We run small desktop arms and indexing tables at our customers' sites, and we pay for every repair. I need a harmonic joint module for them: a stepper motor and a strain wave gear in one compact unit with a turning flange, about 3,000 a year. It's a mid-priced product. Down time costs us more than a few saved parts, but it can't be priced like a servo joint. On site we swap the whole joint. In our workshop we want to split motor from gear and replace only the half that failed.

It has to carry 3.5 kg at 100 mm in any position and turn endlessly at 48 deg/s. That's 3.5 N m rated and 5 N m peak, and the ratio is 50:1 because our controllers are set up for it. Keep lost motion at the flange under 2 arcmin through 5,000 running hours. The body must stay within the 42 mm NEMA 17 square, at most 55 mm long and under 350 g. The connector may stick out up to 7 mm on one side. It works indoors up to 40 °C, bolted to a metal bracket, with some packaging dust about. It must not drip grease or need regreasing.

The machine side is fixed. The bracket has a 36 mm bore, with a 0.5 mm chamfer at its edge, for a 3 mm high locating ring, and eight M3 screws on a 43 mm circle, 15 degrees either side of each diagonal. Our arms bolt on with six M4 on a 17 mm circle and an 8 mm H7 centre bore, and the flange face sits 1 mm ahead of the ring. The driver gives 24 V and 1 A rms a phase, nominally 7 W with cold windings, through a PHR-6 plug: phase A on 1 and 3, B on 4 and 6. Home switch, emergency stop and parking rest belong to the machine, so the joint needn't hold its load with the power off.

# The design

**What 3.5 kg at 100 mm asks**

With the axis level, the payload needs 3.5 × 9.81 × 0.1 = 3.4 N m, just inside the 3.5 N m rating, so the 3.5 kg has to include the arm. With the axis upright the same load tilts the flange by as much, which I round up to 3.5 N m, so the output bearing must take a moment as well as thrust.

At 50:1, 48 deg/s is 8 rpm at the flange and 400 rpm at the motor. I assume 70% gear efficiency. The motor must then give 3.5 / (50 × 0.7) = 0.10 N m for the rating and 0.143 N m for the peak. Over 5,000 hours the cup is flexed about 5,000 × 60 × 408 × 2 = 245 million times, so it has to be designed for endurance.

**Fifty-three millimetres for motor and gear**

The motor takes 25 mm, two housing layers take 12 mm each, the locating ring takes 3 mm and the flange stands 1 mm proud: 53 mm in all.

The motor's stack is 10.5 mm high. Stator and rotor sheets have about 1,120 mm² of section, so a 7.5 mm stack would save 1,120 × 3 × 0.0077 = 26 g, but it would pull out only 5% above the peak. A 12.5 mm stack would put the module on the 55 mm limit and, with 17 g more, almost on the 350 g limit.

A cup as long as its 28 mm diameter would flex more gently, but it is 16.6 mm longer than the 11.4 mm one I choose and takes the module to about 70 mm. The short cup is harder to make, and its teeth must allow for its lean.

**A motor for 0.18 N m**

The rotor has 50 teeth and the stator has eight poles with six teeth each. Poles 45° apart are 6.25 tooth pitches apart, which gives the quarter-pitch shift that two phases need. A full step is 1.8°, or 130 arcsec at the flange. The air gap is 0.05 mm; the stator bore is honed as a stack and the rotor is ground on its shaft to reach it.

Stamped 0.5 mm electrical steel suits the sheet count: 21 in the stator and 20 in the rotor. The stator's 20 pegged sheets nest into one pierced end sheet. The two rotor cores are the same stamping, one turned over, with a magnet between them. The shaft is stainless 303, which does not short the magnet's flux between the cores.

With a 7.5 mm stack, a 19 mm magnet and 70 turns a coil, I estimate 0.15 N m running torque, and the flange would pull out at 0.15 × 50 × 0.7 = 5.25 N m. The 10.5 mm stack has a 22 mm magnet, whose area is 1.4 times as large, like the stack. Its coils have 60 turns, to keep the voltage down at 400 rpm. That gives 0.15 × 10.5 / 7.5 × 60 / 70 = 0.18 N m, and 0.18 × 50 × 0.7 = 6.3 N m at the flange.

**A cup that leans as it flexes**

The cam lifts the cup by 0.31 mm at two opposite places, 8 mm from the diaphragm, so the wall leans about 2°. The cup's teeth are therefore cut deeper toward the mouth, the bore is crowned by 0.07 mm where the flexible bearing presses, and the fixed ring has teeth only in a 2.45 mm band near the balls. The cup has 100 teeth and the ring 102, which gives 50:1.

The 0.2 mm wall sees 5 / (2π × 0.0137² × 0.0002) = 21 MPa of shear at peak torque. Bending governs. I estimate the tooth roots at about 94% of their endurance limit at rated torque, and that needs a life test. This is too little margin where a torn cup drops the arm, so the roots are shot-peened with fine shot, while a mandrel backs the wall. How hard they can be peened before the wall warps has to be found on trial cups.

The cup is 42CrMo4 bar, bought tempered to 40 HRC, so nothing this thin is quenched. It is turned outside while solid, hollowed, ground inside, hobbed and then peened. The ring is turned from the same alloy and broached.

**Letting the meshes centre the cam**

A cam fixed to the shaft is simpler. But the motor's pilot and the ring's pilot each have 0.015 mm of play on the diameter, so the axes can stand 0.015 mm apart. Backlash is set by cams in steps of 0.003 mm lift, and that offset is five steps.

An Oldham coupling lets the cam float 0.075 mm each way. A bronze slider runs on two lugs of the hub, and the cam runs across it on two tongues. With a selected slider, each fit has 0.01 mm of play over straight flanks of 11 and 14.4 mm: 2 × (0.01/11 + 0.01/14.4) / 50 is 13 arcsec at the flange.

**One bearing for thrust and tilt**

A crossed roller bearing of 20 × 31 × 5 mm has a mean diameter of 25.5 mm. Its equivalent static load is 2 × 3.5 / 0.0255 + 0.44 × 35 = 290 N, against a rating of 1,290 N. Two ball bearings would need centres 12 mm apart to see as little load. With 4 mm races that is 16 mm in place of 5, and the module grows to 64 mm.

The inner ring is clamped by a ring nut on the flange. The outer ring is clamped by the spigot of the fixed ring gear, whose flange stands 0.15 mm off the housing, so the screws load the bearing at any width in tolerance.

**Where the torque goes**

Six M2.5 screws clamp the cup to the flange. At 2 kN each and a friction of 0.15 they hold 6 × 2,000 × 0.15 × 0.005 = 9 N m, and a dowel backs them. The ring gear's dowel, 17.3 mm off axis, could carry the peak alone: 5 / 0.0173 = 289 N, or 92 MPa in shear. This reaction enters the front housing, which is the part bolted to the bracket, so the seam behind it carries the motor's torque and weight, not the output's.

**Housings, caps and grease**

The two housings are machined from 6061-T6, because their bores need close fits: the front one turned and milled, the rear one milled with both pilots bored in one set-up. The two motor caps are thin shells with corner lips that centre the stator. Die casting suits them at 3,000 a year; it asks for draft, and only their seats are turned.

A lip seal on the 24 mm flange and two O-rings close the gear space. The motor's front bearing is sealed and keeps grease out of the windings. The gear takes 2 g for life.

**No cable across the joint**

The flange's centre bore is blind, and nothing limits rotation. The winding ends are soldered to a small board under the side socket, which is framed by the moulded rear insulator.

**Order of assembly, and of repair**

The motor goes together first, then the hub while its set screws can still be reached. The rear housing passes over the hub, and four tie screws from the rear, cut from 30 to 28 mm, enter it by 5.5 mm. Silicone then fills the gaps round the socket. The gear head is built and gauged on its own, which picks the cam grade that closes its backlash. Slider, cam and circlip go onto the hub, and the gear head is lowered over them while the rotor turns. Four corner screws enter the same threads from the front by 5 mm.

For repair, the plug, the arm's screws and the bracket screws free the module. The corner screws then separate gear from motor. The matched cam must move with its gear head, which means removing one circlip.

**Check against the brief**

- Ratio 50:1, endless rotation: met.
- 3.5 N m at 48 deg/s: to be tested; estimated reserve 1.8.
- 5 N m peak: to be tested. The estimated pull-out of 6.3 N m is 26% above it, where a 7.5 mm stack would leave 5%. With no encoder a lost step goes unnoticed, and an arm that pulls the motor out of step falls.
- Payload in tilt: met, with a static factor of 4.4 in the bearing, as long as the ring nut is tightened to more than 2 × 3.5 / 0.011 = 640 N.
- Lost motion under 2 arcmin: to be tested. With the rotor held, I expect about 20 arcsec new and up to 1.5 arcmin after bedding in.
- 5,000 hours: to be tested; the cup's tooth roots are the weak spot.
- Size: met in length, 53 mm, and at the socket, which stands out 5.5 mm. A body of 42 mm would leave no room for paint or a plus tolerance, so housings, caps and sheets are 41.7 mm square. With 0.1 mm of tolerance and 0.05 mm of paint a side that is 41.7 + 0.1 + 2 × 0.05 = 41.9 mm: met.
- Under 350 g: to be weighed; by estimate about 330 g.
- 24 V, 1 A, 7 W cold: met, 2 × 1² × 3.5 = 7 W. The 60 turns of 44 mm take no more wire than 70 of 38 mm would on a 7.5 mm stack. Hot copper raises this to about 10 W.
- 40 °C on a bracket: to be tested. I estimate 120 °C at the coil formers, which bear 130 °C. Off a bracket, the driver must cut current at standstill.
- Grease and dust: leakage to be tested. The gear is sealed, but the motor alone would be open around its socket. Dust could reach the 0.05 mm air gap, so silicone seals the gaps round the socket, its frame and its board.
- Bracket, arm and plug interfaces: met. A locating ring of 36 mm could jam in its 36 mm bore, so it is 35.97 mm, plus or minus 0.01 mm, with its nickel.
- Separate repair of motor and gear: met, but a new gear head needs its own matched cam, and either swap a newly selected slider.
- Mid price: not costed. Grinding, hobbing and matching the gear are likely the dear steps.
- Power off: it holds only about 1 N m by estimate, so the parking rest is needed. An arm cut off in mid-swing falls, and the emergency stop cuts it off just as a mains failure does, so the machine needs a guard that keeps people out of its swing.

The release waits for a peened cup that has passed its life test, which keeps an arm from falling, and for the guard, which keeps people from under one that does. The guard has to be laid out for each machine's swing, so the model that follows doesn't have it.

design.py (build123d, millimetres) builds the pieces and their assembly, and ends with product, the parts list, where each made piece names the folder of its shop programs. Its other words: bodies: what moves as one, the first standing still; joins: how the copies of a body hold; joints: a tree, each at 0 in the pose drawn; flexible: thin and springy; couples: gears, screws, belts and cables; cables: drawn only; order: each copy with the way it comes from, and how far; show: about six seconds of the product at work; stands: false if it is held, hung or bolted down; mounted: what a wall, door or bench holds; bends: pressed aside as the other moves; in_place: wound, tied or threaded where it sits; yearly: how many are made in a year; spec: the ratings, loads, sizes and flows of such a product; drives: what moves each axis; tools: tool points with their payload. Part 1 of 2:

FILE: design.py
"""Harmonic joint module: a 42 mm hybrid stepper under a 50:1 strain wave gear with a flange output."""
from functools import cache
from math import acos, cos, degrees, pi, radians, sin, sqrt, tan

from build123d import *


# Outside
BODY = 41.7  # stays within 42 with paint and tolerance
BOLT_SQUARE = 31  # NEMA 17
HOUSING_CORNER = 2.7
REAR_CAP_H, FRONT_CAP_H = 8, 6.5
REAR_HOUSING_H, FRONT_HOUSING_H = 12, 12
PILOT_D, PILOT_H, PILOT_ROOT = 35.97, 3, 0.4  # for a 36 mm bore
MOUNT_CIRCLE, MOUNT_SPREAD = 43, 15  # a hole to each side of each diagonal
MOUNT_THREAD, MOUNT_DRILL, MOUNT_SINK = 6, 6.8, 3.6  # two depths, and a countersink that clears the edge's chamfer
HEAD_BORE_D, HEAD_BORE_DEPTH = 6, 5
BOLT_HOLE_D = 3.2
LEAD_IN, EDGE_BREAK = 0.3, 0.2
SLIP = 0.015  # play of a pilot in its bore
DRILL_POINT = 140
CORNER_SCREW_L, TIE_SCREW_L, CUP_SCREW_L, RING_SCREW_L, SET_SCREW_L = 12, 28, 6, 12, 4  # the tie screws are cut from 30
PITCH = {1.6: 0.35, 2.5: 0.45, 3: 0.5, 4: 0.7}  # ISO metric coarse

# Output
FLANGE_D, FLANGE_PROUD = 24, 1
FLANGE_H = 7.3  # above its bearing
FLANGE_HOLES, FLANGE_CIRCLE, FLANGE_SINK = 6, 17, 5
FLANGE_THREAD, FLANGE_DRILL = 5.2, 6.4
RECESS_D, RECESS_DEPTH = 8, 5  # H7
SEAL_D, SEAL_H, SEAL_SUNK = 29, 3, 0.3
SEAL_GRIP, LIP_GRIP = 0.15, 0.4  # on the diameter
SHOULDER_D = 28  # between seal and bearing
CROSS_BORE, CROSS_D, CROSS_H = 20, 31, 5  # crossed roller bearing
CROSS_GRIP, HOUSING_GRIP = 0.01, 0.02  # on the flange and in the housing, which grows as it warms
CLAMP_GAP = 0.15  # over the circular spline's flange, twice the bearing's tolerance of width
ROLLERS, ROLLER_D, CROSS_GAP = 32, 2, 0.9
RELIEF_W, RELIEF_DEPTH = 0.9, 0.3  # run-outs for the grinding wheel and the threading tool
RETAINER_D, RETAINER_T, RETAINER_PITCH = 24.4, 1.5, 0.35  # ring nut M20 x 0.35 DIN 13
NOTCHES, NOTCH_W, NOTCH_DEPTH = 4, 2.4, 1  # for a pin socket
DOWEL_D, DOWEL_L, DOWEL_IN, CUP_DOWEL_IN, DOWEL_DRILL_D, DOWEL_RUN_ON = 2, 6, 3, 5, 1.8, 0.6  # m6 in H7
DOWEL_SLOT_W, DOWEL_SLOT_L, DOWEL_FREE_D = 2.02, 2.3, 2.1  # a pilot centres each gear, and one dowel in a radial slot clocks it

# Strain wave gear, size 11
MODULE, PRESSURE_ANGLE, SHIFT = 0.3, 25, -2.7
FLEX_TEETH, RING_TEETH = 100, 102
RATIO = FLEX_TEETH / (RING_TEETH - FLEX_TEETH)
ROTOR_ANGLE = -270  # the meshes lie along y, where the cup's teeth face the ring's spaces
FLANGE_ANGLE = -ROTOR_ANGLE / RATIO
CUP_BORE, CUP_L, CUP_WALL, DIAPHRAGM, CUP_CORNER = 27, 11.4, 0.2, 0.18, 0.4
LAND_W, CROWN, CROWN_W = 0.6, 0.07, 4.1  # the bore is crowned, so that the leaning wall bears over the balls and not on the bearing's edges
MOUTH_L, MOUTH_FLARE = 0.4, 0.1  # entry taper, beyond the bearing
FLEX_TIP_D, FLEX_FACE = 28.5, 5
THINNING = 0.09  # of the cup's teeth: wide spaces spread the rim's flexing over wide roots
TAPER_L, TAPER = 3.05, 0.09  # the mouth leans deeper into mesh, so the shift falls toward it by so much a mm
BOSS_D, BOSS_T, CUP_PILOT_D = 14, 0.7, 5  # a small boss leaves the diaphragm wide enough to flex
CUP_SCREWS, CUP_CIRCLE, CUP_SPACING, CUP_HOLE_D = 6, 10, 56, 2.7
CUP_THREAD, CUP_DRILL = 4.6, 5.4
WASHER_T, WASHER_ROUND, WASHER_PLAY, WASHER_POCKET = 1.4, 0.5, 0.2, 0.6
RING_D, RING_SUNK, RING_FACE, RING_RELIEF_D = 38, 8.4, 2.45, 29.5
RING_TIP_D, RING_ROOT_D, RING_GAP, RING_FLANK = 28.6, 29.4, 0.357, 15  # tooth space at the tips; the flanks lie as the cup's do
TIP_RELIEF, TIP_RELIEF_H = 0.01, 0.06  # lets the teeth enter under load
RING_SCREWS, RING_CIRCLE, RING_HOLE_D, RING_DOWEL_CIRCLE = 8, 34.4, 1.8, 34.6
RING_THREAD, RING_DRILL = 4.3, 5
WAVE_BORE, WAVE_H, WAVE_RING, WAVE_CORNER = 20, 4.5, 0.75, 0.3  # flexible bearing
WAVE_BALLS, WAVE_BALL_D = 22, 2.381  # 3/32 inch
OVAL = 1.05  # offset of the cam's four arcs from the axis; it lifts the teeth by 0.31
CAM_GRADES, CAM_GRADE_STEP = 7, 0.01  # of that offset; a grade is 0.003 of lift
CAM_LIP, CAM_LIP_H, CAM_GRIP = 0.6, 0.5, 0.02
CLIP_ROOM_D, CLIP_ROOM_DEPTH = 15, 1
CLIP_GROOVE_D, CLIP_GROOVE_W, CLIP_T = 7.6, 0.9, 0.8  # DIN 471 for an 8 mm shaft
FLOOR_T = 1.8  # of the rear housing
SEAM_CORD, SEAM_GROOVE_D, SEAM_GROOVE_DEPTH = 0.7, 39.7, 0.55
FACE_RING_D, FACE_CORD, FACE_GROOVE_W, FACE_GROOVE_DEPTH = 26, 1, 1.4, 0.75

# Oldham coupling
HUB_D, HUB_L, HUB_FLANGE_D, HUB_FLANGE_T, HUB_CLEAR = 8, 6.6, 21.5, 0.8, 0.4
LUG_L, LUG_W, LUG_H, LUG_CLEAR, SET_SCREW_Z = 13, 6, 3.9, 0.6, 2.4
SLIDER_L, SLIDER_W, SLIDER_T, TONGUE_L, TONGUE_W = 15.6, 8.6, 1.5, 16.4, 4
SLIDE_PLAY = 0.01  # of lugs and of tongues, with a selected slider: 13 arcsec in all at the flange
FLOAT, SLIDER_CLEAR, SLIDER_END_PLAY = 0.15, 0.3, 0.1  # the cam's bore over the hub limits its float
SMALL_CORNER, CORNER, BIG_CORNER = 1, 1.6, 2

# Motor
CAP_CORNER, CAP_BLEND, CAP_ROUND = 3.8, 1.5, 0.5
REGISTER_D, LIP_H = 50, 2  # the caps' corner lips centre the stator
DRAFT_OUT, DRAFT_IN, DRAFT_PLASTIC = 1, 3, 0.5
CAP_ROOM, ROOM_CORNER, CAP_FILLET = 38.6, 1.4, 0.8  # octagon round the windings
REAR_FLOOR_T, FRONT_FLOOR_T = 1.4, 1.7
NEST_D, NEST_SUNK, CAP_HOLE_D = 19.6, 1.2, 9  # boss round each bearing
MOTOR_BOSS_D, MOTOR_BOSS_H = 22, 2  # NEMA 17
TIE_BORE_D, TIE_BORE_DEPTH, TIE_BOSS_D, TIE_BOSS_H = 6.2, 2.5, 9, 2.2
SHEET, STATOR_SHEETS, CORE_SHEETS = 0.5, 21, 10
POLES, POLE_TEETH, ROTOR_TEETH = 8, 6, 50
STATOR_BORE, AIR_GAP, SHOE_D, POLE_W, YOKE, SLOT_MOUTH = 26, 0.05, 29.2, 3.5, 37.5, 1.4
LOCK_D, LOCK_H, LOCK_CIRCLE, LOCK_SPREAD = 1.5, 0.25, 44, 14  # half-sheared pegs that hold the stack in line
CORE_LOCKS, CORE_LOCK_CIRCLE = 4, 15  # the same pegs in the rotor's cores
TOOTH_GAP, TOOTH_FLOOR, TOOTH_DEPTH = 1.08, 0.9, 0.7  # the teeth take a third of the pitch
MAGNET_D, MAGNET_BORE, MAGNET_T = 22, 7.3, 1  # no more flux than the teeth carry unsaturated
SHAFT_D, COLLAR_D, CORE_SEAT_D, CORE_FLAT, CORE_GRIP = 5, 8.5, 7, 3, 0.04
HUB_BORE, SHAFT_FLATS, FLATS_L = 4, 3.2, 5.8
JOURNAL_GRIP, HUB_PLAY = 0.005, 0.01  # k5 under the bearings, a sliding fit under the hub
BEARING_D, BEARING_H, BEARING_INNER_D, BEARING_BALL_D = 16, 5, 8.5, 2.8  # 625
BEARING_OUT = 1  # from the stator's faces
SPRING_D, SPRING_BORE, SPRING_T, SPRING_H, SPRING_WAVES = 15.6, 12, 0.2, 1, 3
LINER, LINER_PLAY, LINER_L, FENCE_H, FENCE_STEP, FENCE_BORE = 0.85, 0.05, 5.1, 4, 0.1, 28.8
COIL_BUILD, COIL_ROUND = 2.9, 0.8

# Socket and board
LEDGE_W, LEDGE_OUT, LEDGE_T, LEDGE_CORNER = 15.7, 5.2, 2.2, 0.8
FRAME_OUT, FRAME_PLAY = 5.5, 0.45
CHEEK_PLAY = 0.1  # beside the socket
TAIL_ROOM_W, TAIL_ROOM_L, TAIL_ROOM_Y = 13, 5.6, -18.8
SOCKET_W, SOCKET_H, SOCKET_L = 13.9, 4.8, 5.8  # takes the JST PHR-6 plug
SOCKET_WALL, SOCKET_DEPTH, SOCKET_FIN = 0.6, 4.7, 0.9
WINDOW_W, WINDOW_L, KEY_W, KEY_L, KEY_X = 9.1, 3, 1, 2.7, 5.7
CONTACTS, CONTACT_PITCH, CONTACT, CONTACT_Z, CONTACT_SUNK = 6, 2, 0.5, 2.5, 1.5  # the outer two lie under the roof
TAIL_BACK, TAIL_L, TAIL_HOLE_D = 6.25, 1.3, 0.75  # the tails are cropped after soldering
BOARD_T, BOARD_PLAY, BOARD_EAR, BOARD_IN, BOARD_SUNK = 0.8, 0.15, 1.5, 15.2, 1
LEAD_Y, LEAD_HOLE_D, LEAD_D = -16.6, 0.6, 0.28
PHASE_WAYS = (1, 3, 4, 6)  # A+, A-, B+, B-, as on the usual NEMA 17 lead
POST_CIRCLE, POST_W, PEG_D, PEG_HOLE_D, PEG_HEAD_D, PEG_HEAD_H = 37, 2.2, 1.5, 1.7, 2.4, 0.4

# Heights above the rear face
STACK_H = STATOR_SHEETS * SHEET
Z_STACK = REAR_CAP_H
Z_FRONT_CAP = Z_STACK + STACK_H
Z_MOTOR_FACE = Z_FRONT_CAP + FRONT_CAP_H
Z_SEAM = Z_MOTOR_FACE + REAR_HOUSING_H
Z_FACE = Z_SEAM + FRONT_HOUSING_H
Z_SEAL = Z_FACE + PILOT_H - SEAL_SUNK - SEAL_H
Z_FLANGE = Z_FACE + PILOT_H + FLANGE_PROUD
Z_CROSS = Z_FLANGE - FLANGE_H - CROSS_H
Z_CUP = Z_CROSS - RETAINER_T
Z_WASHER = Z_CUP - BOSS_T - WASHER_T
Z_RING = Z_SEAM - RING_SUNK
Z_HUB = Z_MOTOR_FACE + MOTOR_BOSS_H + HUB_CLEAR
Z_WAVE = Z_HUB + HUB_FLANGE_T
Z_SHAFT = Z_STACK - BEARING_OUT - BEARING_H
Z_BEARINGS = (Z_SHAFT, Z_FRONT_CAP + BEARING_OUT)
Z_MAGNET = Z_STACK + (STACK_H - MAGNET_T) / 2
Z_CORES = Z_MAGNET - CORE_SHEETS * SHEET
Z_BOARD = Z_STACK - SOCKET_H - BOARD_T

# Sizes that follow
DOWEL_ROOM = DOWEL_L - DOWEL_IN + 0.5
OUTER_SEAT_D, INNER_SEAT_D = CROSS_D - HOUSING_GRIP, CROSS_BORE + CROSS_GRIP
RING_H, RING_L, SPIGOT_D = RING_SUNK - CLAMP_GAP, Z_CROSS - Z_RING, OUTER_SEAT_D - SLIP
RING_CONE_H = (RING_RELIEF_D - RING_TIP_D) / 2
CUP_PILOT_L = Z_CUP - Z_WASHER
CUP_ROOM_D = CUP_BORE + 2 * CROWN
BALL_PLANE, OVERHANG = Z_WAVE + WAVE_H / 2 - Z_CUP, Z_RING - Z_CUP + CUP_L
WASHER_D = BOSS_D + 2 * WASHER_ROUND
SHAFT_L = Z_HUB + HUB_L - LEAD_IN - Z_SHAFT
JOURNAL_D, JOURNAL_END, DRIVE_END_D = SHAFT_D + JOURNAL_GRIP, Z_HUB - Z_SHAFT, HUB_BORE - HUB_PLAY
CORE_SEAT_Z, CORE_SEAT_END = Z_CORES - Z_SHAFT, Z_BEARINGS[1] - Z_SHAFT
ROTOR_D = STATOR_BORE - 2 * AIR_GAP
CAM_H = CAM_LIP_H + WAVE_H
CLIP_Z, POCKET_DEPTH = CAM_H - CLIP_ROOM_DEPTH, SLIDER_T + SLIDER_END_PLAY
SOCKET_Y = -BODY / 2 - FRAME_OUT
TAIL_Y = SOCKET_Y + TAIL_BACK
CONTACT_X = [(k - (CONTACTS - 1) / 2) * CONTACT_PITCH for k in range(CONTACTS)]
LEAD_X = CONTACT_X[1:-1]
UP = (Align.CENTER, Align.CENTER, Align.MIN)
DOWN = (Align.CENTER, Align.CENTER, Align.MAX)
OUTWARD = (Align.MIN, Align.CENTER)


def polar(r, angle):
    return r * cos(radians(angle)), r * sin(radians(angle))


def circle_of(d, count, start=0):
    return [polar(d / 2, start + 360 * k / count) for k in range(count)]


# Hole patterns
BOLTS = circle_of(BOLT_SQUARE * sqrt(2), 4, 45)
MOUNTS = circle_of(MOUNT_CIRCLE, 4, 45 - MOUNT_SPREAD) + circle_of(MOUNT_CIRCLE, 4, 45 + MOUNT_SPREAD)
LOCKS = circle_of(LOCK_CIRCLE, 4, 45 - LOCK_SPREAD) + circle_of(LOCK_CIRCLE, 4, 45 + LOCK_SPREAD)
HOUSING_DOWEL = MOUNTS[0]
RING_BOLTS = circle_of(RING_CIRCLE, RING_SCREWS, 180 / RING_SCREWS)
RING_DOWEL = (RING_DOWEL_CIRCLE / 2, 0)
FLANGE_BOLTS = circle_of(FLANGE_CIRCLE, FLANGE_HOLES)
CUP_BOLTS = [polar(CUP_CIRCLE / 2, 180 + (k - (CUP_SCREWS - 1) / 2) * CUP_SPACING) for k in range(CUP_SCREWS)]
CUP_DOWEL = (CUP_CIRCLE / 2, 0)
CORE_PEGS = circle_of(CORE_LOCK_CIRCLE, CORE_LOCKS, 180 / CORE_LOCKS)
POST_ANGLES = (270 - 180 / POLES, 270 + 180 / POLES)
PEGS = [polar(POST_CIRCLE / 2, angle) for angle in POST_ANGLES]


# Features that several pieces share


def rims(builder, *circles):
    """The round edges about the axis with these diameters and heights."""
    return [e for e in builder.edges().filter_by(GeomType.CIRCLE) for d, z in circles
            if abs(2 * e.radius - d) < 1e-3 and (e.arc_center - Vector(0, 0, z)).length < 1e-3]


def level(builder, z):
    """The flat faces at one height."""
    return builder.faces().filter_by(Plane.XY).filter_by(lambda face: abs(face.center().Z - z) < 1e-4)


def on_top(points, z):
    return [Location((x, y, z)) for x, y in points]


def underneath(points, z):
    return [Location((x, y, z), (180, 0, 0)) for x, y in points]


def blind_hole(d, depth, drill_d, drill_depth, sink_d):
    """A tapped or reamed hole with its countersink and the drill's run-on, pointing down."""
    point = drill_d / 2 / tan(radians(DRILL_POINT / 2))
    with BuildPart() as hole:
        with BuildSketch(Plane.XZ):
            Polygon((0, 0), (0, -drill_depth - point), (drill_d / 2, -drill_depth), (drill_d / 2, -depth), (d / 2, -depth),
                    (d / 2, (d - sink_d) / 2), (sink_d / 2, 0), align=None)
        revolve(axis=Axis.Z)
    return hole.part


def tapped_hole(d, thread, drill, sink_d=None):
    return blind_hole(d, thread, d - PITCH[d], drill, sink_d or d + EDGE_BREAK)


def dowel_hole(d, depth):
    return blind_hole(d, depth, DOWEL_DRILL_D, depth + DOWEL_RUN_ON, DOWEL_D + EDGE_BREAK)


def dowel_slot(place):
    """For a dowel on the x axis: close round the circle, free along the radius."""
    with BuildSketch() as slot:
        with Locations(place):
            SlotOverall(DOWEL_SLOT_L, DOWEL_SLOT_W)
    return slot.sketch


def cut_square(corner, blend=0, z=0):
    """The body's section."""
    with BuildSketch(Plane.XY.offset(z)) as square:
        Rectangle(BODY, BODY)
        chamfer(square.vertices(), corner)
        if blend:
            fillet(square.vertices(), blend)
    return square.sketch


def octagon(across, blend=0, z=0):
    with BuildSketch(Plane.XY.offset(z)) as outline:
        RegularPolygon(across / 2, POLES, major_radius=False, rotation=180 / POLES)
        if blend:
            fillet(outline.vertices(), blend)
    return outline.sketch


def oval_arcs(r, offset=OVAL):
    """Centre, radius and first angle of four quarter arcs that are as long as a circle of radius r."""
    tight, wide = r - offset / sqrt(2), r + offset / sqrt(2)
    return [((offset, 0), tight, -45), ((0, -offset), wide, 45), ((-offset, 0), tight, 135), ((0, offset), wide, 225)]


def oval(d, z=0, offset=OVAL):
    with BuildSketch(Plane.XY.offset(z)) as outline:
        with BuildLine():
            for centre, radius, start in oval_arcs(d / 2, offset):
                CenterArc(centre, radius, start, 90)
        make_face()
    return outline.sketch


def flex_flank(d, side, shift):
    """The point at diameter d on one involute flank of a tooth space that lies along x."""
    alpha = radians(PRESSURE_ANGLE)
    there = acos(MODULE * FLEX_TEETH * cos(alpha) / d)
    half_tooth = degrees((pi / 2 + 2 * shift * tan(alpha) - THINNING / MODULE) / FLEX_TEETH + (tan(alpha) - alpha) - (tan(there) - there))
    return polar(d / 2, side * (180 / FLEX_TEETH - half_tooth))


def flex_shift(height):
    """The profile shift at a height above the cup's rim; it falls across the circular spline's face."""
    return SHIFT - TAPER * max(TAPER_L - max(height, OVERHANG), 0)


def flex_teeth(height):
    """The toothed band at a height above the cup's rim: stub teeth with round roots, which clear the circular spline between the two meshes."""
    shift = flex_shift(height)
    root = MODULE * (FLEX_TEETH + 2 * shift - 2.5)
    foot, step = (root + FLEX_TIP_D) / 2, 360 / FLEX_TEETH
    with BuildLine() as pitch:
        left, right = (ThreePointArc(*[flex_flank(d, side, shift) for d in (foot, (foot + FLEX_TIP_D) / 2, FLEX_TIP_D)]) for side in (1, -1))
        ThreePointArc(left @ 0, (root / 2, 0), right @ 0)
        ThreePointArc(left @ 1, polar(FLEX_TIP_D / 2, step / 2), (right @ 1).rotate(Axis.Z, step))
    with BuildSketch(Plane.XY.offset(height - CUP_L)) as band:
        make_face([edge.rotate(Axis.Z, (k + 0.5) * step) for k in range(FLEX_TEETH) for edge in pitch.edges()])
    return band.sketch


def cup_bore():
    """Diameters and heights from the rim to the diaphragm: entry taper, crown with its land, plain wall."""
    return [(CUP_ROOM_D + 2 * MOUTH_FLARE, -CUP_L), (CUP_ROOM_D, MOUTH_L - CUP_L), (CUP_ROOM_D, BALL_PLANE - CROWN_W / 2),
            (CUP_BORE, BALL_PLANE - LAND_W / 2), (CUP_BORE, BALL_PLANE + LAND_W / 2), (CUP_ROOM_D, BALL_PLANE + CROWN_W / 2), (CUP_ROOM_D, -BOSS_T)]


def ring_teeth():
    """Corners of the circular spline's tooth spaces, which the cup's teeth sweep out as the oval passes."""
    flank = [(d, RING_GAP - (d - RING_TIP_D) * tan(radians(RING_FLANK))) for d in (RING_TIP_D + 2 * TIP_RELIEF_H, RING_ROOT_D)]
    flank.insert(0, (RING_TIP_D, RING_GAP + 2 * TIP_RELIEF))
    corners = [(d, -gap) for d, gap in flank] + flank[::-1]
    return [polar(d / 2, 360 * k / RING_TEETH + degrees(gap / d)) for k in range(RING_TEETH) for d, gap in corners]


# Gear head


def make_front_housing():
    top, seat, seal_seat = FRONT_HOUSING_H + PILOT_H, Z_CROSS + CROSS_H - Z_SEAM, Z_SEAL - Z_SEAM
    with BuildPart() as housing:
        extrude(cut_square(HOUSING_CORNER), FRONT_HOUSING_H)
        chamfer(housing.edges().group_by(Axis.Z)[-1], LEAD_IN)
        chamfer(housing.edges().group_by(Axis.Z)[0], EDGE_BREAK / 2)
        Cylinder(PILOT_D / 2, top, align=UP)
        fillet(rims(housing, (PILOT_D, FRONT_HOUSING_H)), PILOT_ROOT)
        Cylinder(SHOULDER_D / 2, top, align=UP, mode=Mode.SUBTRACT)
        Cylinder(OUTER_SEAT_D / 2, seat, align=UP, mode=Mode.SUBTRACT)
        with Locations((0, 0, top)):
            Hole(SEAL_D / 2, top - seal_seat)
        chamfer(rims(housing, (PILOT_D, top), (OUTER_SEAT_D, 0), (SEAL_D, top)), LEAD_IN)
        with Locations(*on_top(BOLTS, FRONT_HOUSING_H)):
            CounterBoreHole(BOLT_HOLE_D / 2, HEAD_BORE_D / 2, HEAD_BORE_DEPTH)
            Cone(HEAD_BORE_D / 2, HEAD_BORE_D / 2 + EDGE_BREAK, EDGE_BREAK, align=DOWN, mode=Mode.SUBTRACT)
        with Locations(*on_top(MOUNTS, FRONT_HOUSING_H)):
            add(tapped_hole(3, MOUNT_THREAD, MOUNT_DRILL, MOUNT_SINK), mode=Mode.SUBTRACT)
        with Locations(*underneath(RING_BOLTS, 0)):
            add(tapped_hole(1.6, RING_THREAD, RING_DRILL), mode=Mode.SUBTRACT)
        with Locations(*underneath([HOUSING_DOWEL], 0)):
            add(dowel_hole(DOWEL_D, DOWEL_IN), mode=Mode.SUBTRACT)
        extrude(dowel_slot(RING_DOWEL), DOWEL_ROOM, mode=Mode.SUBTRACT)
    return housing.part


def make_rear_housing():
    with BuildPart() as housing:
        extrude(cut_square(HOUSING_CORNER), REAR_HOUSING_H)
        chamfer(housing.edges().group_by(Axis.Z)[0] + housing.edges().group_by(Axis.Z)[-1], EDGE_BREAK / 2)
        with Locations((0, 0, REAR_HOUSING_H)):
            CounterBoreHole(MOTOR_BOSS_D / 2, RING_D / 2, REAR_HOUSING_H - FLOOR_T)
            Hole(SEAM_GROOVE_D / 2, SEAM_GROOVE_DEPTH)
        chamfer(rims(housing, (MOTOR_BOSS_D, 0)), LEAD_IN)
        chamfer(rims(housing, (RING_D, REAR_HOUSING_H - SEAM_GROOVE_DEPTH)), EDGE_BREAK)
        with BuildSketch():
            Circle((FACE_RING_D + FACE_CORD + FACE_GROOVE_W) / 2)
            Circle((FACE_RING_D + FACE_CORD - FACE_GROOVE_W) / 2, mode=Mode.SUBTRACT)
        extrude(amount=FACE_GROOVE_DEPTH, mode=Mode.SUBTRACT)
        with Locations(*on_top(BOLTS, REAR_HOUSING_H)):
            Hole(3 / 2)  # M3 through: 5.5 of it for the tie screws from the rear, 5 for the corner screws from the front
        with Locations(*on_top([HOUSING_DOWEL], REAR_HOUSING_H)):
            add(blind_hole(DOWEL_FREE_D, DOWEL_ROOM, DOWEL_FREE_D, DOWEL_ROOM + DOWEL_RUN_ON, DOWEL_FREE_D + EDGE_BREAK), mode=Mode.SUBTRACT)
    return housing.part


def make_output_flange():
    """Behind the bearing seat are the retainer's thread, and the face and pilot for the cup."""
    top, back, pilot_d = CROSS_H + FLANGE_H, -RETAINER_T, CUP_PILOT_D - SLIP
    with BuildPart() as flange:
        with BuildSketch(Plane.XZ):
            Polygon((0, back - CUP_PILOT_L), (pilot_d / 2, back - CUP_PILOT_L), (pilot_d / 2, back), (CROSS_BORE / 2, back), (CROSS_BORE / 2, 0),
                    (INNER_SEAT_D / 2, 0), (INNER_SEAT_D / 2, CROSS_H), (FLANGE_D / 2, CROSS_H), (FLANGE_D / 2, top), (0, top), align=None)
            with Locations(*[(CROSS_BORE / 2 - RELIEF_DEPTH, z) for z in (0, CROSS_H - RELIEF_W)]):
                Rectangle(1, RELIEF_W, align=Align.MIN, mode=Mode.SUBTRACT)
        revolve(axis=Axis.Z)
        with Locations((0, 0, top)):
            Hole(RECESS_D / 2, RECESS_DEPTH)
        chamfer(rims(flange, (FLANGE_D, top), (RECESS_D, top), (CROSS_BORE, back), (pilot_d, back - CUP_PILOT_L)), LEAD_IN)
        with Locations(*on_top(FLANGE_BOLTS, top)):
            add(tapped_hole(4, FLANGE_THREAD, FLANGE_DRILL, FLANGE_SINK), mode=Mode.SUBTRACT)
        with Locations(*underneath(CUP_BOLTS, back)):
            add(tapped_hole(2.5, CUP_THREAD, CUP_DRILL), mode=Mode.SUBTRACT)
        with Locations(*underneath([CUP_DOWEL], back)):
            add(dowel_hole(DOWEL_D, CUP_DOWEL_IN), mode=Mode.SUBTRACT)
    return flange.part


def cup_holes(play=0):
    """For the flange's pilot and screws."""
    with BuildSketch() as holes:
        Circle((CUP_PILOT_D + play) / 2)
        with Locations(*CUP_BOLTS):
            Circle(CUP_HOLE_D / 2)
    return holes.sketch


def make_bearing_retainer():
    """A ring nut: it clamps the bearing's inner ring, whatever its width, and bears on nothing else."""
    with BuildPart() as retainer:
        with BuildSketch():
            Circle(RETAINER_D / 2)
            Circle(CROSS_BORE / 2, mode=Mode.SUBTRACT)
            with PolarLocations(RETAINER_D / 2 - NOTCH_DEPTH, NOTCHES):
                SlotOverall(2 * NOTCH_W, NOTCH_W, align=OUTWARD, mode=Mode.SUBTRACT)
        extrude(amount=RETAINER_T)
    return retainer.part


def make_flexspline():
    """Round, as it is made; fitted, its mouth is sprung oval and into mesh by the wave generator"""
    outside, back, band = CUP_ROOM_D + 2 * CUP_WALL, DIAPHRAGM - BOSS_T, FLEX_FACE - CUP_L
    with BuildPart() as cup:
        with BuildSketch(Plane.XZ):
            Polygon((0, 0), (0, band), (outside / 2, band), (outside / 2, back), (BOSS_D / 2, back), (BOSS_D / 2, 0), align=None)
        revolve(axis=Axis.Z)
        fillet(rims(cup, (BOSS_D, back)), CUP_CORNER)
        fillet(rims(cup, (outside, back)), CUP_CORNER + CUP_WALL)
        extrude(flex_teeth(TAPER_L), FLEX_FACE - TAPER_L, dir=(0, 0, 1))
        loft([flex_teeth(height) for height in (0, OVERHANG, TAPER_L)], ruled=True)
        with BuildSketch(Plane.XZ):
            Polygon((0, -BOSS_T), (0, -CUP_L), *[(d / 2, z) for d, z in cup_bore()], align=None)
        revolve(axis=Axis.Z, mode=Mode.SUBTRACT)
        fillet(rims(cup, (CUP_ROOM_D, -BOSS_T)), CUP_CORNER)
        extrude(cup_holes(), -BOSS_T, mode=Mode.SUBTRACT)
        extrude(dowel_slot(CUP_DOWEL), -BOSS_T, mode=Mode.SUBTRACT)
    return cup.part


def make_clamp_washer():
    with BuildPart() as washer:
        Cylinder(WASHER_D / 2, WASHER_T, align=UP)
        fillet(rims(washer, (WASHER_D, WASHER_T)), WASHER_ROUND)  # the diaphragm flexes over this edge
        extrude(cup_holes(WASHER_PLAY), WASHER_T, mode=Mode.SUBTRACT)
        with Locations(*on_top([CUP_DOWEL], WASHER_T)):
            Hole((DOWEL_D + WASHER_PLAY) / 2, WASHER_POCKET)  # blind, so that it shuts the dowel in
    return washer.part


def make_circular_spline():
    """Its spigot centres it in the bearing seat and bears on the bearing's outer ring, so that its screws clamp that ring."""
    top, outside = RING_L, RING_D - SLIP
    with BuildPart() as ring:
        Cylinder(outside / 2, RING_H, align=UP)
        Cylinder(SPIGOT_D / 2, top, align=UP)
        chamfer(rims(ring, (outside, 0)), LEAD_IN)
        chamfer(rims(ring, (SPIGOT_D, top)), EDGE_BREAK)
        with BuildSketch(Plane.XZ):  # the teeth are chamfered at both ends
            Polygon((0, 0), (RING_TIP_D / 2 + LEAD_IN, 0), (RING_TIP_D / 2 - LEAD_IN, 2 * LEAD_IN), (RING_TIP_D / 2 - LEAD_IN, RING_FACE - LEAD_IN),
                    (RING_RELIEF_D / 2, RING_FACE + RING_CONE_H), (RING_RELIEF_D / 2, top), (0, top), align=None)
        revolve(axis=Axis.Z, mode=Mode.SUBTRACT)
        with BuildSketch():
            Polygon(*ring_teeth(), align=None)
        extrude(amount=RING_FACE + RING_CONE_H, mode=Mode.SUBTRACT)
        with Locations(*on_top([*RING_BOLTS, RING_DOWEL], RING_H)):
            Hole(RING_HOLE_D / 2)
        with Locations(*on_top([RING_DOWEL], RING_H)):
            Hole(DOWEL_D / 2, DOWEL_IN)
    return ring.part


# Wave generator. The slider slides along x on the hub's lugs, and the cam along y on the slider's tongues.


def barred_circle(d, length, width, corner, blend=0, z=0):
    """A round middle with a bar across it along x."""
    with BuildSketch(Plane.XY.offset(z)) as outline:
        RectangleRounded(length, width, corner)
        Circle(d / 2)
        if blend:
            fillet([v for v in outline.vertices() if abs(Vector(v).length - d / 2) < 1e-3 and abs(v.X) > 1], blend)
    return outline.sketch


def slider_cross(clear, tongue_w, blend):
    """The slider's outline, or that of its pocket."""
    with BuildSketch() as cross:
        RectangleRounded(SLIDER_L + clear, SLIDER_W + clear, BIG_CORNER)
        RectangleRounded(tongue_w, TONGUE_L + clear, SMALL_CORNER)
        fillet(cross.vertices().sort_by_distance((0, 0, 0))[:4], blend)
    return cross.sketch


def hub_lugs(z=0):
    return barred_circle(HUB_D, LUG_L, LUG_W - SLIDE_PLAY, SMALL_CORNER, CORNER, z)


def slider_window():
    return barred_circle(HUB_D + SLIDER_CLEAR, LUG_L + SLIDER_CLEAR, LUG_W, SMALL_CORNER, BIG_CORNER)


def slider_outline():
    return slider_cross(0, TONGUE_W - SLIDE_PLAY, SMALL_CORNER)


def cam_pocket():
    return slider_cross(SLIDER_CLEAR, TONGUE_W, SMALL_CORNER)


def cam_slot():
    return barred_circle(HUB_D + FLOAT, LUG_L + LUG_CLEAR, LUG_W + LUG_CLEAR, CORNER)


def make_wave_cam():
    """It floats both ways, so that the two meshes centre it; the bearing lies between its lip and the hub's flange."""
    with BuildPart() as cam:
        extrude(oval(WAVE_BORE + CAM_GRIP), CAM_H)
        extrude(oval(WAVE_BORE + 2 * CAM_LIP, WAVE_H), CAM_LIP_H)
        extrude(cam_pocket(), POCKET_DEPTH, mode=Mode.SUBTRACT)
        chamfer(cam.edges().group_by(Axis.Z)[0], LEAD_IN)
        extrude(cam_slot(), CAM_H, mode=Mode.SUBTRACT)
        with Locations((0, 0, CAM_H)):
            Hole(CLIP_ROOM_D / 2, CLIP_ROOM_DEPTH)
    return cam.part


def make_coupling_slider():
    with BuildPart() as slider:
        extrude(slider_outline(), SLIDER_T)
        extrude(slider_window(), SLIDER_T, mode=Mode.SUBTRACT)
        chamfer(level(slider, 0)[0].inner_wires()[0].edges(), LEAD_IN)
    return slider.part


def make_drive_hub():
    """It sits on the shaft's shoulder, which sets the wave generator's depth in the cup."""
    with BuildPart() as hub:
        Cylinder(HUB_FLANGE_D / 2, HUB_FLANGE_T, align=UP)
        Cylinder(HUB_D / 2, HUB_L, align=UP)
        extrude(hub_lugs(HUB_FLANGE_T), LUG_H)
        with BuildSketch(Plane.XY.offset(HUB_FLANGE_T + CLIP_Z)):
            Circle(HUB_D)
            Circle(CLIP_GROOVE_D / 2, mode=Mode.SUBTRACT)
        extrude(amount=CLIP_GROOVE_W, mode=Mode.SUBTRACT)
        Cylinder(HUB_BORE / 2, HUB_L, align=UP, mode=Mode.SUBTRACT)
        chamfer(rims(hub, (HUB_D, HUB_L)), LEAD_IN)
        chamfer(rims(hub, (HUB_BORE, 0)), EDGE_BREAK)
        with Locations(Location((0, 0, SET_SCREW_Z), (0, 90, 0))):
            Hole(3 / 2)  # M3 through both lugs
    return hub.part


# Motor. Caps and insulators have their origin on the stator's face, with z pointing away from it.


def cap_shell(height, floor):
    """What both die-cast caps have: walls, corner lips, room for the windings and a bearing nest."""
    depth = height - floor
    with BuildPart() as cap:
        extrude(cut_square(CAP_CORNER, CAP_BLEND), height, taper=DRAFT_OUT)
        extrude(cut_square(CAP_CORNER, CAP_BLEND), -LIP_H, taper=DRAFT_OUT)
        Cylinder(REGISTER_D / 2, LIP_H, align=DOWN, mode=Mode.SUBTRACT)
        with Locations((0, 0, -LIP_H)):
            Cone(REGISTER_D / 2 + EDGE_BREAK, REGISTER_D / 2 - EDGE_BREAK, 2 * EDGE_BREAK, align=UP, mode=Mode.SUBTRACT)
        extrude(octagon(CAP_ROOM, ROOM_CORNER), depth, taper=DRAFT_IN, mode=Mode.SUBTRACT)
        with Locations((0, 0, NEST_SUNK)):
            Cone(NEST_D / 2, NEST_D / 2 + (depth - NEST_SUNK) * tan(radians(DRAFT_IN)), depth - NEST_SUNK, align=UP)
        fillet(level(cap, depth).edges(), CAP_FILLET)
    return cap.part


def make_front_cap():
    top, boss_d = FRONT_CAP_H + MOTOR_BOSS_H, MOTOR_BOSS_D - SLIP
    with BuildPart() as cap:
        add(cap_shell(FRONT_CAP_H, FRONT_FLOOR_T))
        with Locations((0, 0, FRONT_CAP_H)):
            Cylinder(boss_d / 2, MOTOR_BOSS_H, align=UP)
        Cylinder(BEARING_D / 2, BEARING_OUT + BEARING_H, align=UP, mode=Mode.SUBTRACT)
        Cylinder(CAP_HOLE_D / 2, top, align=UP, mode=Mode.SUBTRACT)
        chamfer(rims(cap, (boss_d, top), (BEARING_D, NEST_SUNK)), LEAD_IN)
        with Locations(*on_top(BOLTS, FRONT_CAP_H)):
            Hole(BOLT_HOLE_D / 2)  # the tie screws pass on into the rear housing
    return cap.part


def ledge_window():
    """The gap in the rear cap's wall that the socket's frame lies in."""
    with BuildPart() as window:
        with BuildSketch():
            with Locations((0, -BODY / 2 - LEDGE_OUT)):
                Rectangle(LEDGE_W + 2 * FRAME_PLAY, 4 * LEDGE_OUT)
        extrude(amount=REAR_CAP_H - LEDGE_T, taper=DRAFT_IN)
    return window.part


def rear_cap_shell():
    """The rear cap before its seats are turned: ledge, window and screw holes are cast."""
    floor, lean = REAR_CAP_H - REAR_FLOOR_T, tan(radians(DRAFT_IN))
    with BuildPart() as cap:
        add(cap_shell(REAR_CAP_H, REAR_FLOOR_T))
        with BuildSketch(Plane.XY.offset(REAR_CAP_H - LEDGE_T)):
            with Locations((0, -BODY / 2 - LEDGE_OUT)):
                RectangleRounded(LEDGE_W, LEDGE_OUT + 2, LEDGE_CORNER, align=(Align.CENTER, Align.MIN))
        extrude(amount=LEDGE_T, taper=DRAFT_OUT)
        fillet(level(cap, REAR_CAP_H)[0].outer_wire().edges(), CAP_ROUND)
        with BuildSketch(Plane.XY.offset(floor)):
            with Locations(*BOLTS):
                Circle(TIE_BOSS_D / 2)
        extrude(amount=-TIE_BOSS_H, taper=DRAFT_IN)
        add(ledge_window(), mode=Mode.SUBTRACT)
        with BuildSketch(Plane.XY.offset(REAR_CAP_H - LEDGE_T)):  # room for the soldered tails
            with Locations((0, TAIL_ROOM_Y)):
                RectangleRounded(TAIL_ROOM_W, TAIL_ROOM_L, CAP_FILLET)
        extrude(amount=LEDGE_T - REAR_FLOOR_T, taper=DRAFT_IN, mode=Mode.SUBTRACT)
        with Locations(*on_top(BOLTS, REAR_CAP_H)):
            Cone(TIE_BORE_D / 2 - TIE_BORE_DEPTH * lean, TIE_BORE_D / 2, TIE_BORE_DEPTH, align=DOWN, mode=Mode.SUBTRACT)
        with Locations(*BOLTS):
            grip = REAR_CAP_H - TIE_BORE_DEPTH
            Cone(BOLT_HOLE_D / 2 + grip * lean, BOLT_HOLE_D / 2, grip, align=UP, mode=Mode.SUBTRACT)
    return cap.part


def make_rear_cap():
    with BuildPart() as cap:
        add(rear_cap_shell())
        Cylinder(BEARING_D / 2, REAR_CAP_H - REAR_FLOOR_T, align=UP, mode=Mode.SUBTRACT)
        Cylinder(CAP_HOLE_D / 2, REAR_CAP_H, align=UP, mode=Mode.SUBTRACT)
        chamfer(rims(cap, (BEARING_D, NEST_SUNK)), LEAD_IN)
    return cap.part


def winding_slots(lining=0, z=0):
    """The eight spaces between the poles, inside a lining of that thickness."""
    with BuildSketch(Plane.XY.offset(z)) as slots:
        add(octagon(YOKE - 2 * lining))
        Circle(SHOE_D / 2 + lining, mode=Mode.SUBTRACT)
        with PolarLocations(0, POLES):
            Rectangle(BODY / 2, POLE_W + 2 * lining, align=OUTWARD, mode=Mode.SUBTRACT)
    return slots.sketch


def slot_mouths(width, z=0):
    with BuildSketch(Plane.XY.offset(z)) as mouths:
        with PolarLocations(SHOE_D / 2, POLES, 180 / POLES):
            Rectangle(4, width)
    return mouths.sketch


def pole_gap_angles():
    """The teeth on the poles have the rotor's pitch."""
    return [360 * pole / POLES + (k - POLE_TEETH / 2) * 360 / ROTOR_TEETH for pole in range(POLES) for k in range(1, POLE_TEETH)]


def tooth_gaps(d, way, angles):
    """Tapered gaps that run outward (1) or inward (-1) from a diameter, and start a little before it."""
    mouth, floor = d / 2 - way * TOOTH_DEPTH / 2, d / 2 + way * TOOTH_DEPTH
    mouth_w = TOOTH_GAP + (TOOTH_GAP - TOOTH_FLOOR) / 2
    corners = [(mouth, -mouth_w / 2), (floor, -TOOTH_FLOOR / 2), (floor, TOOTH_FLOOR / 2), (mouth, mouth_w / 2)]
    with BuildSketch() as gaps:
        with Locations(*[Rotation(0, 0, angle) for angle in angles]):
            Polygon(*corners[::way], align=None)
    return gaps.sketch


@cache
def stator_blank():
    with BuildPart() as lamination:
        with BuildSketch():
            Rectangle(BODY, BODY)
            Circle((REGISTER_D - SLIP) / 2, mode=Mode.INTERSECT)
            Circle(STATOR_BORE / 2, mode=Mode.SUBTRACT)
            add(tooth_gaps(STATOR_BORE, 1, pole_gap_angles()), mode=Mode.SUBTRACT)
            with Locations(*BOLTS):
                Circle(BOLT_HOLE_D / 2, mode=Mode.SUBTRACT)
        extrude(amount=SHEET)
        extrude(winding_slots(), SHEET, dir=(0, 0, 1), mode=Mode.SUBTRACT)
        extrude(slot_mouths(SLOT_MOUTH), SHEET, mode=Mode.SUBTRACT)
    return lamination.part


def pegged(blank, places):
    """Half-sheared pegs nest in the pits of the next sheet."""
    with BuildPart() as lamination:
        add(blank)
        with Locations(*on_top(places, SHEET)):
            Cylinder(LOCK_D / 2, LOCK_H, align=UP)
        with Locations(*places):
            Cylinder(LOCK_D / 2, LOCK_H, align=UP, mode=Mode.SUBTRACT)
    return lamination.part


def pierced(blank, places):
    """The last sheet of a stack is pierced where the others have pegs."""
    with BuildPart() as lamination:
        add(blank)
        with Locations(*places):
            Hole(LOCK_D / 2)
    return lamination.part


def make_stator_lamination():
    return pegged(stator_blank(), LOCKS)


def make_stator_end_lamination():
    return pierced(stator_blank(), LOCKS)


def core_seat(grip=0):
    """Round, with one flat toward +y."""
    with BuildSketch() as seat:
        Circle((CORE_SEAT_D - grip) / 2)
        with Locations((0, CORE_FLAT - grip / 2)):
            Rectangle(CORE_SEAT_D, CORE_SEAT_D, align=(Align.CENTER, Align.MIN), mode=Mode.SUBTRACT)
    return seat.sketch


def rotor_outline(d=ROTOR_D):
    """The teeth stand a quarter pitch off the flat, so a core that is turned over stands half a pitch from the other."""
    with BuildSketch() as outline:
        Circle(d / 2)
        add(tooth_gaps(ROTOR_D, -1, [360 * (k + 0.25) / ROTOR_TEETH for k in range(ROTOR_TEETH)]), mode=Mode.SUBTRACT)
    return outline.sketch


@cache
def rotor_blank():
    with BuildPart() as lamination:
        extrude(rotor_outline(), SHEET)
        extrude(core_seat(CORE_GRIP), SHEET, mode=Mode.SUBTRACT)
    return lamination.part


def make_rotor_lamination():
    return pegged(rotor_blank(), CORE_PEGS)


def make_rotor_end_lamination():
    return pierced(rotor_blank(), CORE_PEGS)


def make_motor_shaft():
    """The cores are pressed over the knurled seat up to the collar; bearings and hub each have a shoulder; the set screws bear on the two flats."""
    with BuildPart() as shaft:
        Cylinder(DRIVE_END_D / 2, SHAFT_L, align=UP)
        Cylinder(JOURNAL_D / 2, JOURNAL_END, align=UP)
        with Locations((0, 0, BEARING_H)):
            Cylinder(COLLAR_D / 2, CORE_SEAT_Z - BEARING_H, align=UP)
            Cylinder(CORE_SEAT_D / 2, CORE_SEAT_END - BEARING_H, align=UP)
        chamfer(rims(shaft, (JOURNAL_D, 0), (DRIVE_END_D, SHAFT_L), (CORE_SEAT_D, CORE_SEAT_END)), LEAD_IN)
        with Locations((0, CORE_FLAT, CORE_SEAT_Z)):
            Box(CORE_SEAT_D, CORE_SEAT_D, SHAFT_L, align=(Align.CENTER, Align.MIN, Align.MIN), mode=Mode.SUBTRACT)
        with BuildSketch(Plane.XY.offset(SHAFT_L)):
            with PolarLocations(SHAFT_FLATS / 2, 2):
                Rectangle(SHAFT_D, SHAFT_D, align=OUTWARD)
        extrude(amount=-FLATS_L, mode=Mode.SUBTRACT)
    return shaft.part


def make_front_insulator():
    """Liners reach halfway down the slots; two fences keep the end turns on the poles."""
    lining, lean = LINER + LINER_PLAY, tan(radians(DRAFT_PLASTIC))
    fence_d = SHOE_D + 2 * (lining - FENCE_STEP)
    with BuildPart() as insulator:
        extrude(octagon(YOKE + 2 * FENCE_STEP), FENCE_H, taper=DRAFT_PLASTIC)
        extrude(octagon(YOKE - 2 * (LINER - FENCE_STEP), z=FENCE_H), LINER - FENCE_H, taper=DRAFT_PLASTIC, mode=Mode.SUBTRACT)
        Cone(fence_d / 2, fence_d / 2 - FENCE_H * lean, FENCE_H, align=UP)
        fillet(level(insulator, LINER).edges(), 2 * FENCE_STEP)
        Cone(FENCE_BORE / 2, FENCE_BORE / 2 + FENCE_H * lean, FENCE_H, align=UP, mode=Mode.SUBTRACT)
        extrude(winding_slots(LINER_PLAY), -LINER_L, taper=DRAFT_PLASTIC)
        extrude(winding_slots(lining, z=LINER), -LINER - LINER_L, taper=DRAFT_PLASTIC, mode=Mode.SUBTRACT)
        extrude(slot_mouths(SLOT_MOUTH + 2 * FENCE_STEP, z=FENCE_H), -FENCE_H - LINER_L, taper=DRAFT_PLASTIC, mode=Mode.SUBTRACT)
    return insulator.part


def framed_insulator(peg_l):
    """The same insulator, with two cheeks that frame the socket, and two posts with pegs for its board."""
    high, length = SOCKET_H + BOARD_T, -SOCKET_Y - YOKE / 2
    with BuildPart() as insulator:
        with BuildSketch():
            with Locations((0, SOCKET_Y)):
                Rectangle(SOCKET_W + 2 * (CHEEK_PLAY + LINER), length + FENCE_STEP, align=(Align.CENTER, Align.MIN))
        extrude(amount=high, taper=DRAFT_PLASTIC)
        with BuildSketch(Plane.XY.offset(high)):
            Rectangle(SOCKET_W + 2 * CHEEK_PLAY, 2 * BODY)
        extrude(amount=-high, taper=DRAFT_PLASTIC, mode=Mode.SUBTRACT)
        add(make_front_insulator())
        with BuildSketch(Plane.XY.offset(-LINER_L)):
            with Locations(*[Location((*polar((POST_CIRCLE - POST_W) / 2, angle), 0), angle) for angle in POST_ANGLES]):
                Rectangle(2 * POST_W, POST_W, align=OUTWARD)
            add(octagon(YOKE - LINER), mode=Mode.INTERSECT)
        extrude(amount=LINER_L + SOCKET_H, taper=DRAFT_PLASTIC)
        with Locations(*on_top(PEGS, SOCKET_H)):
            Cylinder(PEG_D / 2, peg_l, align=UP)
    return insulator.part


def make_rear_insulator():
    with BuildPart() as insulator:
        add(framed_insulator(BOARD_T))
        with Locations(*on_top(PEGS, SOCKET_H + BOARD_T)):  # the pegs are staked hot over the board
            Cylinder(PEG_HEAD_D / 2, PEG_HEAD_H, align=UP)
        fillet(level(insulator, SOCKET_H + BOARD_T + PEG_HEAD_H).edges(), EDGE_BREAK)
    return insulator.part


def board_outline():
    half, front = SOCKET_W / 2 - BOARD_PLAY, SOCKET_Y + BOARD_SUNK
    ear_x, ear_y = PEGS[1][0] + BOARD_EAR, PEGS[1][1] - BOARD_EAR
    right = [(half, front), (half, ear_y), (ear_x - 1, ear_y), (ear_x, ear_y + 1), (ear_x, -BOARD_IN)]
    return right + [(-x, y) for x, y in reversed(right)]


def make_socket_board():
    with BuildPart() as board:
        with BuildSketch():
            Polygon(*board_outline(), align=None)
            with Locations(*PEGS):
                Circle(PEG_HOLE_D / 2, mode=Mode.SUBTRACT)
            with Locations(*[(x, TAIL_Y) for x in CONTACT_X]):
                Circle(TAIL_HOLE_D / 2, mode=Mode.SUBTRACT)
            with Locations(*[(x, LEAD_Y) for x in LEAD_X]):
                Circle(LEAD_HOLE_D / 2, mode=Mode.SUBTRACT)
        extrude(amount=BOARD_T)
    return board.part


# Bought parts


def make_coil():
    """60 turns of 0.25 mm enamelled wire round the pole that points along x."""
    lining = LINER + LINER_PLAY + (LINER + LINER_L) * tan(radians(DRAFT_PLASTIC))
    wide, high = POLE_W + 2 * lining, STACK_H + 2 * LINER
    with BuildPart() as coil:
        with BuildSketch(Plane.YZ.offset(SHOE_D / 2 + lining)):
            RectangleRounded(wide + 2 * COIL_BUILD, high + 2 * COIL_BUILD, COIL_BUILD)
        extrude(amount=(YOKE - SHOE_D) / 2 - 2 * lining)
        fillet(coil.faces().filter_by(Plane.YZ).edges(), COIL_ROUND)
        Box(BODY, wide, high, mode=Mode.SUBTRACT)
    return coil.part


def make_magnet():
    with BuildPart() as magnet:
        Cylinder(MAGNET_D / 2, MAGNET_T, align=UP)
        Hole(MAGNET_BORE / 2)
    return magnet.part


def make_motor_bearing_inner():
    with BuildPart() as ring:
        Cylinder(BEARING_INNER_D / 2, BEARING_H, align=UP)
        Hole(SHAFT_D / 2)
        with Locations((0, 0, BEARING_H / 2)):
            Torus((SHAFT_D + BEARING_D) / 4, BEARING_BALL_D / 2 + 0.01, mode=Mode.SUBTRACT)  # raceway
    return ring.part


def make_motor_bearing_outer():
    with BuildPart() as ring:
        Cylinder(BEARING_D / 2, BEARING_H, align=UP)
        chamfer(ring.edges().filter_by(GeomType.CIRCLE), LEAD_IN)
        Hole(BEARING_INNER_D / 2 + 0.1)
        with Locations((0, 0, 0), (0, 0, BEARING_H)):  # the seals lie below the ring's faces
            Cylinder(BEARING_D / 2 - 1.2, 2 * LEAD_IN, mode=Mode.SUBTRACT)
        with Locations((0, 0, BEARING_H / 2)):
            Torus((SHAFT_D + BEARING_D) / 4, BEARING_BALL_D / 2)  # the balls and their cage as one ring
    return ring.part


def make_wave_washer():
    """At its free height; its gap is 0.4 less, so it presses on the rear bearing's outer ring with 20 N."""
    steps = 8 * SPRING_WAVES

    def wave(d):
        heights = [(SPRING_H - SPRING_T) / 2 * cos(2 * pi * SPRING_WAVES * k / steps) - SPRING_T / 2 for k in range(steps)]
        return Edge.make_spline([Vector(x, y, z) for (x, y), z in zip(circle_of(d, steps), heights)], periodic=True)

    with BuildPart() as washer:
        extrude(Face.make_surface_from_curves(wave(SPRING_BORE), wave(SPRING_D)), SPRING_T, dir=(0, 0, 1))
    return washer.part

def cross_ring(d0, d1):
    """One ring of the crossed roller bearing, with its half of the square raceway."""
    with BuildPart() as ring:
        with BuildSketch(Plane.XZ) as section:
            with Locations(((d0 + d1) / 4, CROSS_H / 2)):
                Rectangle((d1 - d0) / 2, CROSS_H)
            chamfer(section.vertices(), EDGE_BREAK)
            with Locations(((CROSS_BORE + CROSS_D) / 4, CROSS_H / 2)):
                Rectangle(ROLLER_D + 0.1, ROLLER_D + 0.1, rotation=45, mode=Mode.SUBTRACT)
        revolve(axis=Axis.Z)
    return ring.part


def make_output_bearing_inner():
    return cross_ring(CROSS_BORE, (CROSS_BORE + CROSS_D) / 2 - CROSS_GAP)


def make_output_bearing_outer():
    return cross_ring((CROSS_BORE + CROSS_D) / 2 + CROSS_GAP, CROSS_D)


def make_output_bearing_rollers():
    r = (CROSS_BORE + CROSS_D) / 4
    with BuildPart() as rollers:
        with Locations((0, 0, CROSS_H / 2)):
            Torus(r, ROLLER_D / 3)  # separators
            for tilt, start in ((45, 0), (-45, 360 / ROLLERS)):
                with PolarLocations(r, ROLLERS // 2, start):
                    Cylinder(ROLLER_D / 2, ROLLER_D - 0.1, rotation=(0, tilt, 0))
    return rollers.part


def wave_ring(d, corner=EDGE_BREAK):
    """One ring of the flexible bearing as it sits on the cam, with its ball groove."""
    ball_r = (WAVE_BORE + CUP_BORE) / 4
    with BuildPart() as ring:
        for (x, y), radius, start in oval_arcs(ball_r):
            with BuildSketch(Plane((x, y, 0), x_dir=(*polar(1, start), 0), z_dir=(*polar(1, start - 90), 0))) as section:
                with Locations((radius + d / 2 - ball_r, WAVE_H / 2)):
                    Rectangle(WAVE_RING, WAVE_H)
                chamfer(section.vertices().group_by(Axis.X)[-1], corner)
                chamfer(section.vertices().group_by(Axis.X)[0], EDGE_BREAK)
                with Locations((radius, WAVE_H / 2)):
                    Circle(WAVE_BALL_D / 2 + 0.01, mode=Mode.SUBTRACT)
            revolve(axis=Axis((x, y, 0), (0, 0, 1)), revolution_arc=90)
    return ring.part


def make_wave_bearing_inner():
    return wave_ring(WAVE_BORE + WAVE_RING)


def make_wave_bearing_outer():
    return wave_ring(CUP_BORE - WAVE_RING, WAVE_CORNER)


def make_wave_bearing_balls():
    d = (WAVE_BORE + CUP_BORE) / 2
    track = oval(d, WAVE_H / 2).wire()
    with BuildPart() as balls:
        extrude(oval(d + 1.2, WAVE_H / 2), 0.7, both=True)  # cage
        extrude(oval(d - 1.2, WAVE_H / 2), 0.7, both=True, mode=Mode.SUBTRACT)
        with Locations(*[track @ (k / WAVE_BALLS) for k in range(WAVE_BALLS)]):
            Sphere(WAVE_BALL_D / 2)
    return balls.part


def make_circlip():
    with BuildPart() as clip:
        with BuildSketch():
            with Locations((0, -0.35)):
                Circle(CLIP_GROOVE_D / 2 + 1.15)
            with Locations((-1.6, 5.2), (1.6, 5.2)):
                Circle(1.4)
                Circle(0.6, mode=Mode.SUBTRACT)
            Circle(CLIP_GROOVE_D / 2, mode=Mode.SUBTRACT)
            Rectangle(0.8, HUB_D, align=(Align.CENTER, Align.MIN), mode=Mode.SUBTRACT)
        extrude(amount=CLIP_T)
    return clip.part


def make_output_seal():
    """Garterless lip seal; the lip points to the grease. Lip and rim have their free sizes."""
    inner, outer = FLANGE_D / 2, (SEAL_D + SEAL_GRIP) / 2
    with BuildPart() as seal:
        with BuildSketch(Plane.XZ):
            Polygon((outer, 0), (outer, SEAL_H - 1), (outer - 0.7, SEAL_H - 0.7), (outer - 0.7, SEAL_H), (inner + 0.2, SEAL_H),
                    (inner + 0.2, SEAL_H - 1), (inner - LIP_GRIP / 2, 0.9), (inner + 0.3, 0.5), (inner + 0.7, 0.7), (inner + 0.9, SEAL_H - 1),
                    (outer - 1, SEAL_H - 1.2), (outer - 1, 0), align=None)
        revolve(axis=Axis.Z)
        fillet(rims(seal, (2 * (outer - 0.7), SEAL_H)), LEAD_IN)
    return seal.part


def make_socket_housing():
    """Origin at the foot of its mouth; the plug comes from -y."""
    front = (Align.CENTER, Align.MIN, Align.MIN)
    with BuildPart() as socket:
        Box(SOCKET_W, SOCKET_L, SOCKET_H, align=front)
        with Locations((0, SOCKET_L, 0)), GridLocations(SOCKET_W - SOCKET_WALL, 0, 2, 1):
            Box(SOCKET_WALL, SOCKET_FIN, SOCKET_H, align=front)
        with Locations((0, 0, SOCKET_WALL)):
            Box(SOCKET_W - 2 * SOCKET_WALL, SOCKET_DEPTH, SOCKET_H - 2 * SOCKET_WALL, align=front, mode=Mode.SUBTRACT)
            Box(WINDOW_W, WINDOW_L, SOCKET_H, align=front, mode=Mode.SUBTRACT)
        with Locations((0, SOCKET_DEPTH - KEY_L, SOCKET_WALL)), GridLocations(2 * KEY_X, 0, 2, 1):
            Box(KEY_W, KEY_L, SOCKET_H, align=front, mode=Mode.SUBTRACT)  # the plug's catches rest here
        with Locations(*[(x, SOCKET_DEPTH, CONTACT_Z) for x in CONTACT_X]):
            Box(CONTACT, SOCKET_L - SOCKET_DEPTH, CONTACT, align=(Align.CENTER, Align.MIN, Align.CENTER), mode=Mode.SUBTRACT)
    return socket.part


def make_socket_contact():
    near, far, half = TAIL_BACK - CONTACT / 2, TAIL_BACK + CONTACT / 2, CONTACT / 2
    with BuildPart() as contact:
        with BuildSketch(Plane.YZ):
            Polygon((CONTACT_SUNK, CONTACT_Z + half), (CONTACT_SUNK, CONTACT_Z - half), (near, CONTACT_Z - half), (near, -TAIL_L),
                    (far, -TAIL_L), (far, CONTACT_Z + half), align=None)
        extrude(amount=half, both=True)
    return contact.part


def o_ring(bore, cord):
    with BuildPart() as ring:
        Torus((bore + cord) / 2, cord / 2)
    return ring.part


def make_seam_o_ring():
    return o_ring(RING_D, SEAM_CORD)


def make_face_o_ring():
    return o_ring(FACE_RING_D, FACE_CORD)


def cap_screw(d, length, head_d, key):
    """ISO 4762."""
    with BuildPart() as screw:
        Cylinder(head_d / 2, d, align=UP)
        Cylinder(d / 2, length, align=DOWN)
        chamfer(rims(screw, (head_d, d), (d, -length)), d / 10)
        with BuildSketch(Plane.XY.offset(d)):
            RegularPolygon(key / 2, 6, major_radius=False)
        extrude(amount=-0.55 * d, mode=Mode.SUBTRACT)
    return screw.part


def make_corner_screw():
    return cap_screw(3, CORNER_SCREW_L, 5.5, 2.5)


def make_cup_screw():
    return cap_screw(2.5, CUP_SCREW_L, 4.5, 2)


def make_ring_screw():
    return cap_screw(1.6, RING_SCREW_L, 3, 1.5)


def make_tie_screw():
    """ISO 7045, M3."""
    with BuildPart() as screw:
        Cylinder(5.6 / 2, 2.4, align=UP)
        fillet(rims(screw, (5.6, 2.4)), 1.3)
        Cylinder(3 / 2, TIE_SCREW_L, align=DOWN)
        chamfer(rims(screw, (3, -TIE_SCREW_L)), LEAD_IN)
        with BuildSketch(Plane.XY.offset(2.4)):
            Rectangle(2.9, 0.7)
            Rectangle(0.7, 2.9)
        extrude(amount=-1.4, mode=Mode.SUBTRACT)
    return screw.part


def make_set_screw():
    """ISO 4026, M3."""
    with BuildPart() as screw:
        Cylinder(3 / 2, SET_SCREW_L, align=DOWN)
        chamfer(rims(screw, (3, -SET_SCREW_L)), 0.36)
        with BuildSketch():
            RegularPolygon(1.5 / 2, 6, major_radius=False)
        extrude(amount=-1.6, mode=Mode.SUBTRACT)
    return screw.part


def make_dowel():
    with BuildPart() as dowel:
        Cylinder(DOWEL_D / 2, DOWEL_L, align=UP)
        chamfer(dowel.edges().filter_by(GeomType.CIRCLE), EDGE_BREAK)
    return dowel.part


def at(z, angle=0):
    return Location((0, 0, z), angle)


if __name__ == "__main__":
    stator_sheet, rotor_sheet, coil = make_stator_lamination(), make_rotor_lamination(), make_coil()
    inner_ring, outer_ring, core_end = make_motor_bearing_inner(), make_motor_bearing_outer(), make_rotor_end_lamination()
    corner_screw, cup_screw, ring_screw, tie_screw = make_corner_screw(), make_cup_screw(), make_ring_screw(), make_tie_screw()
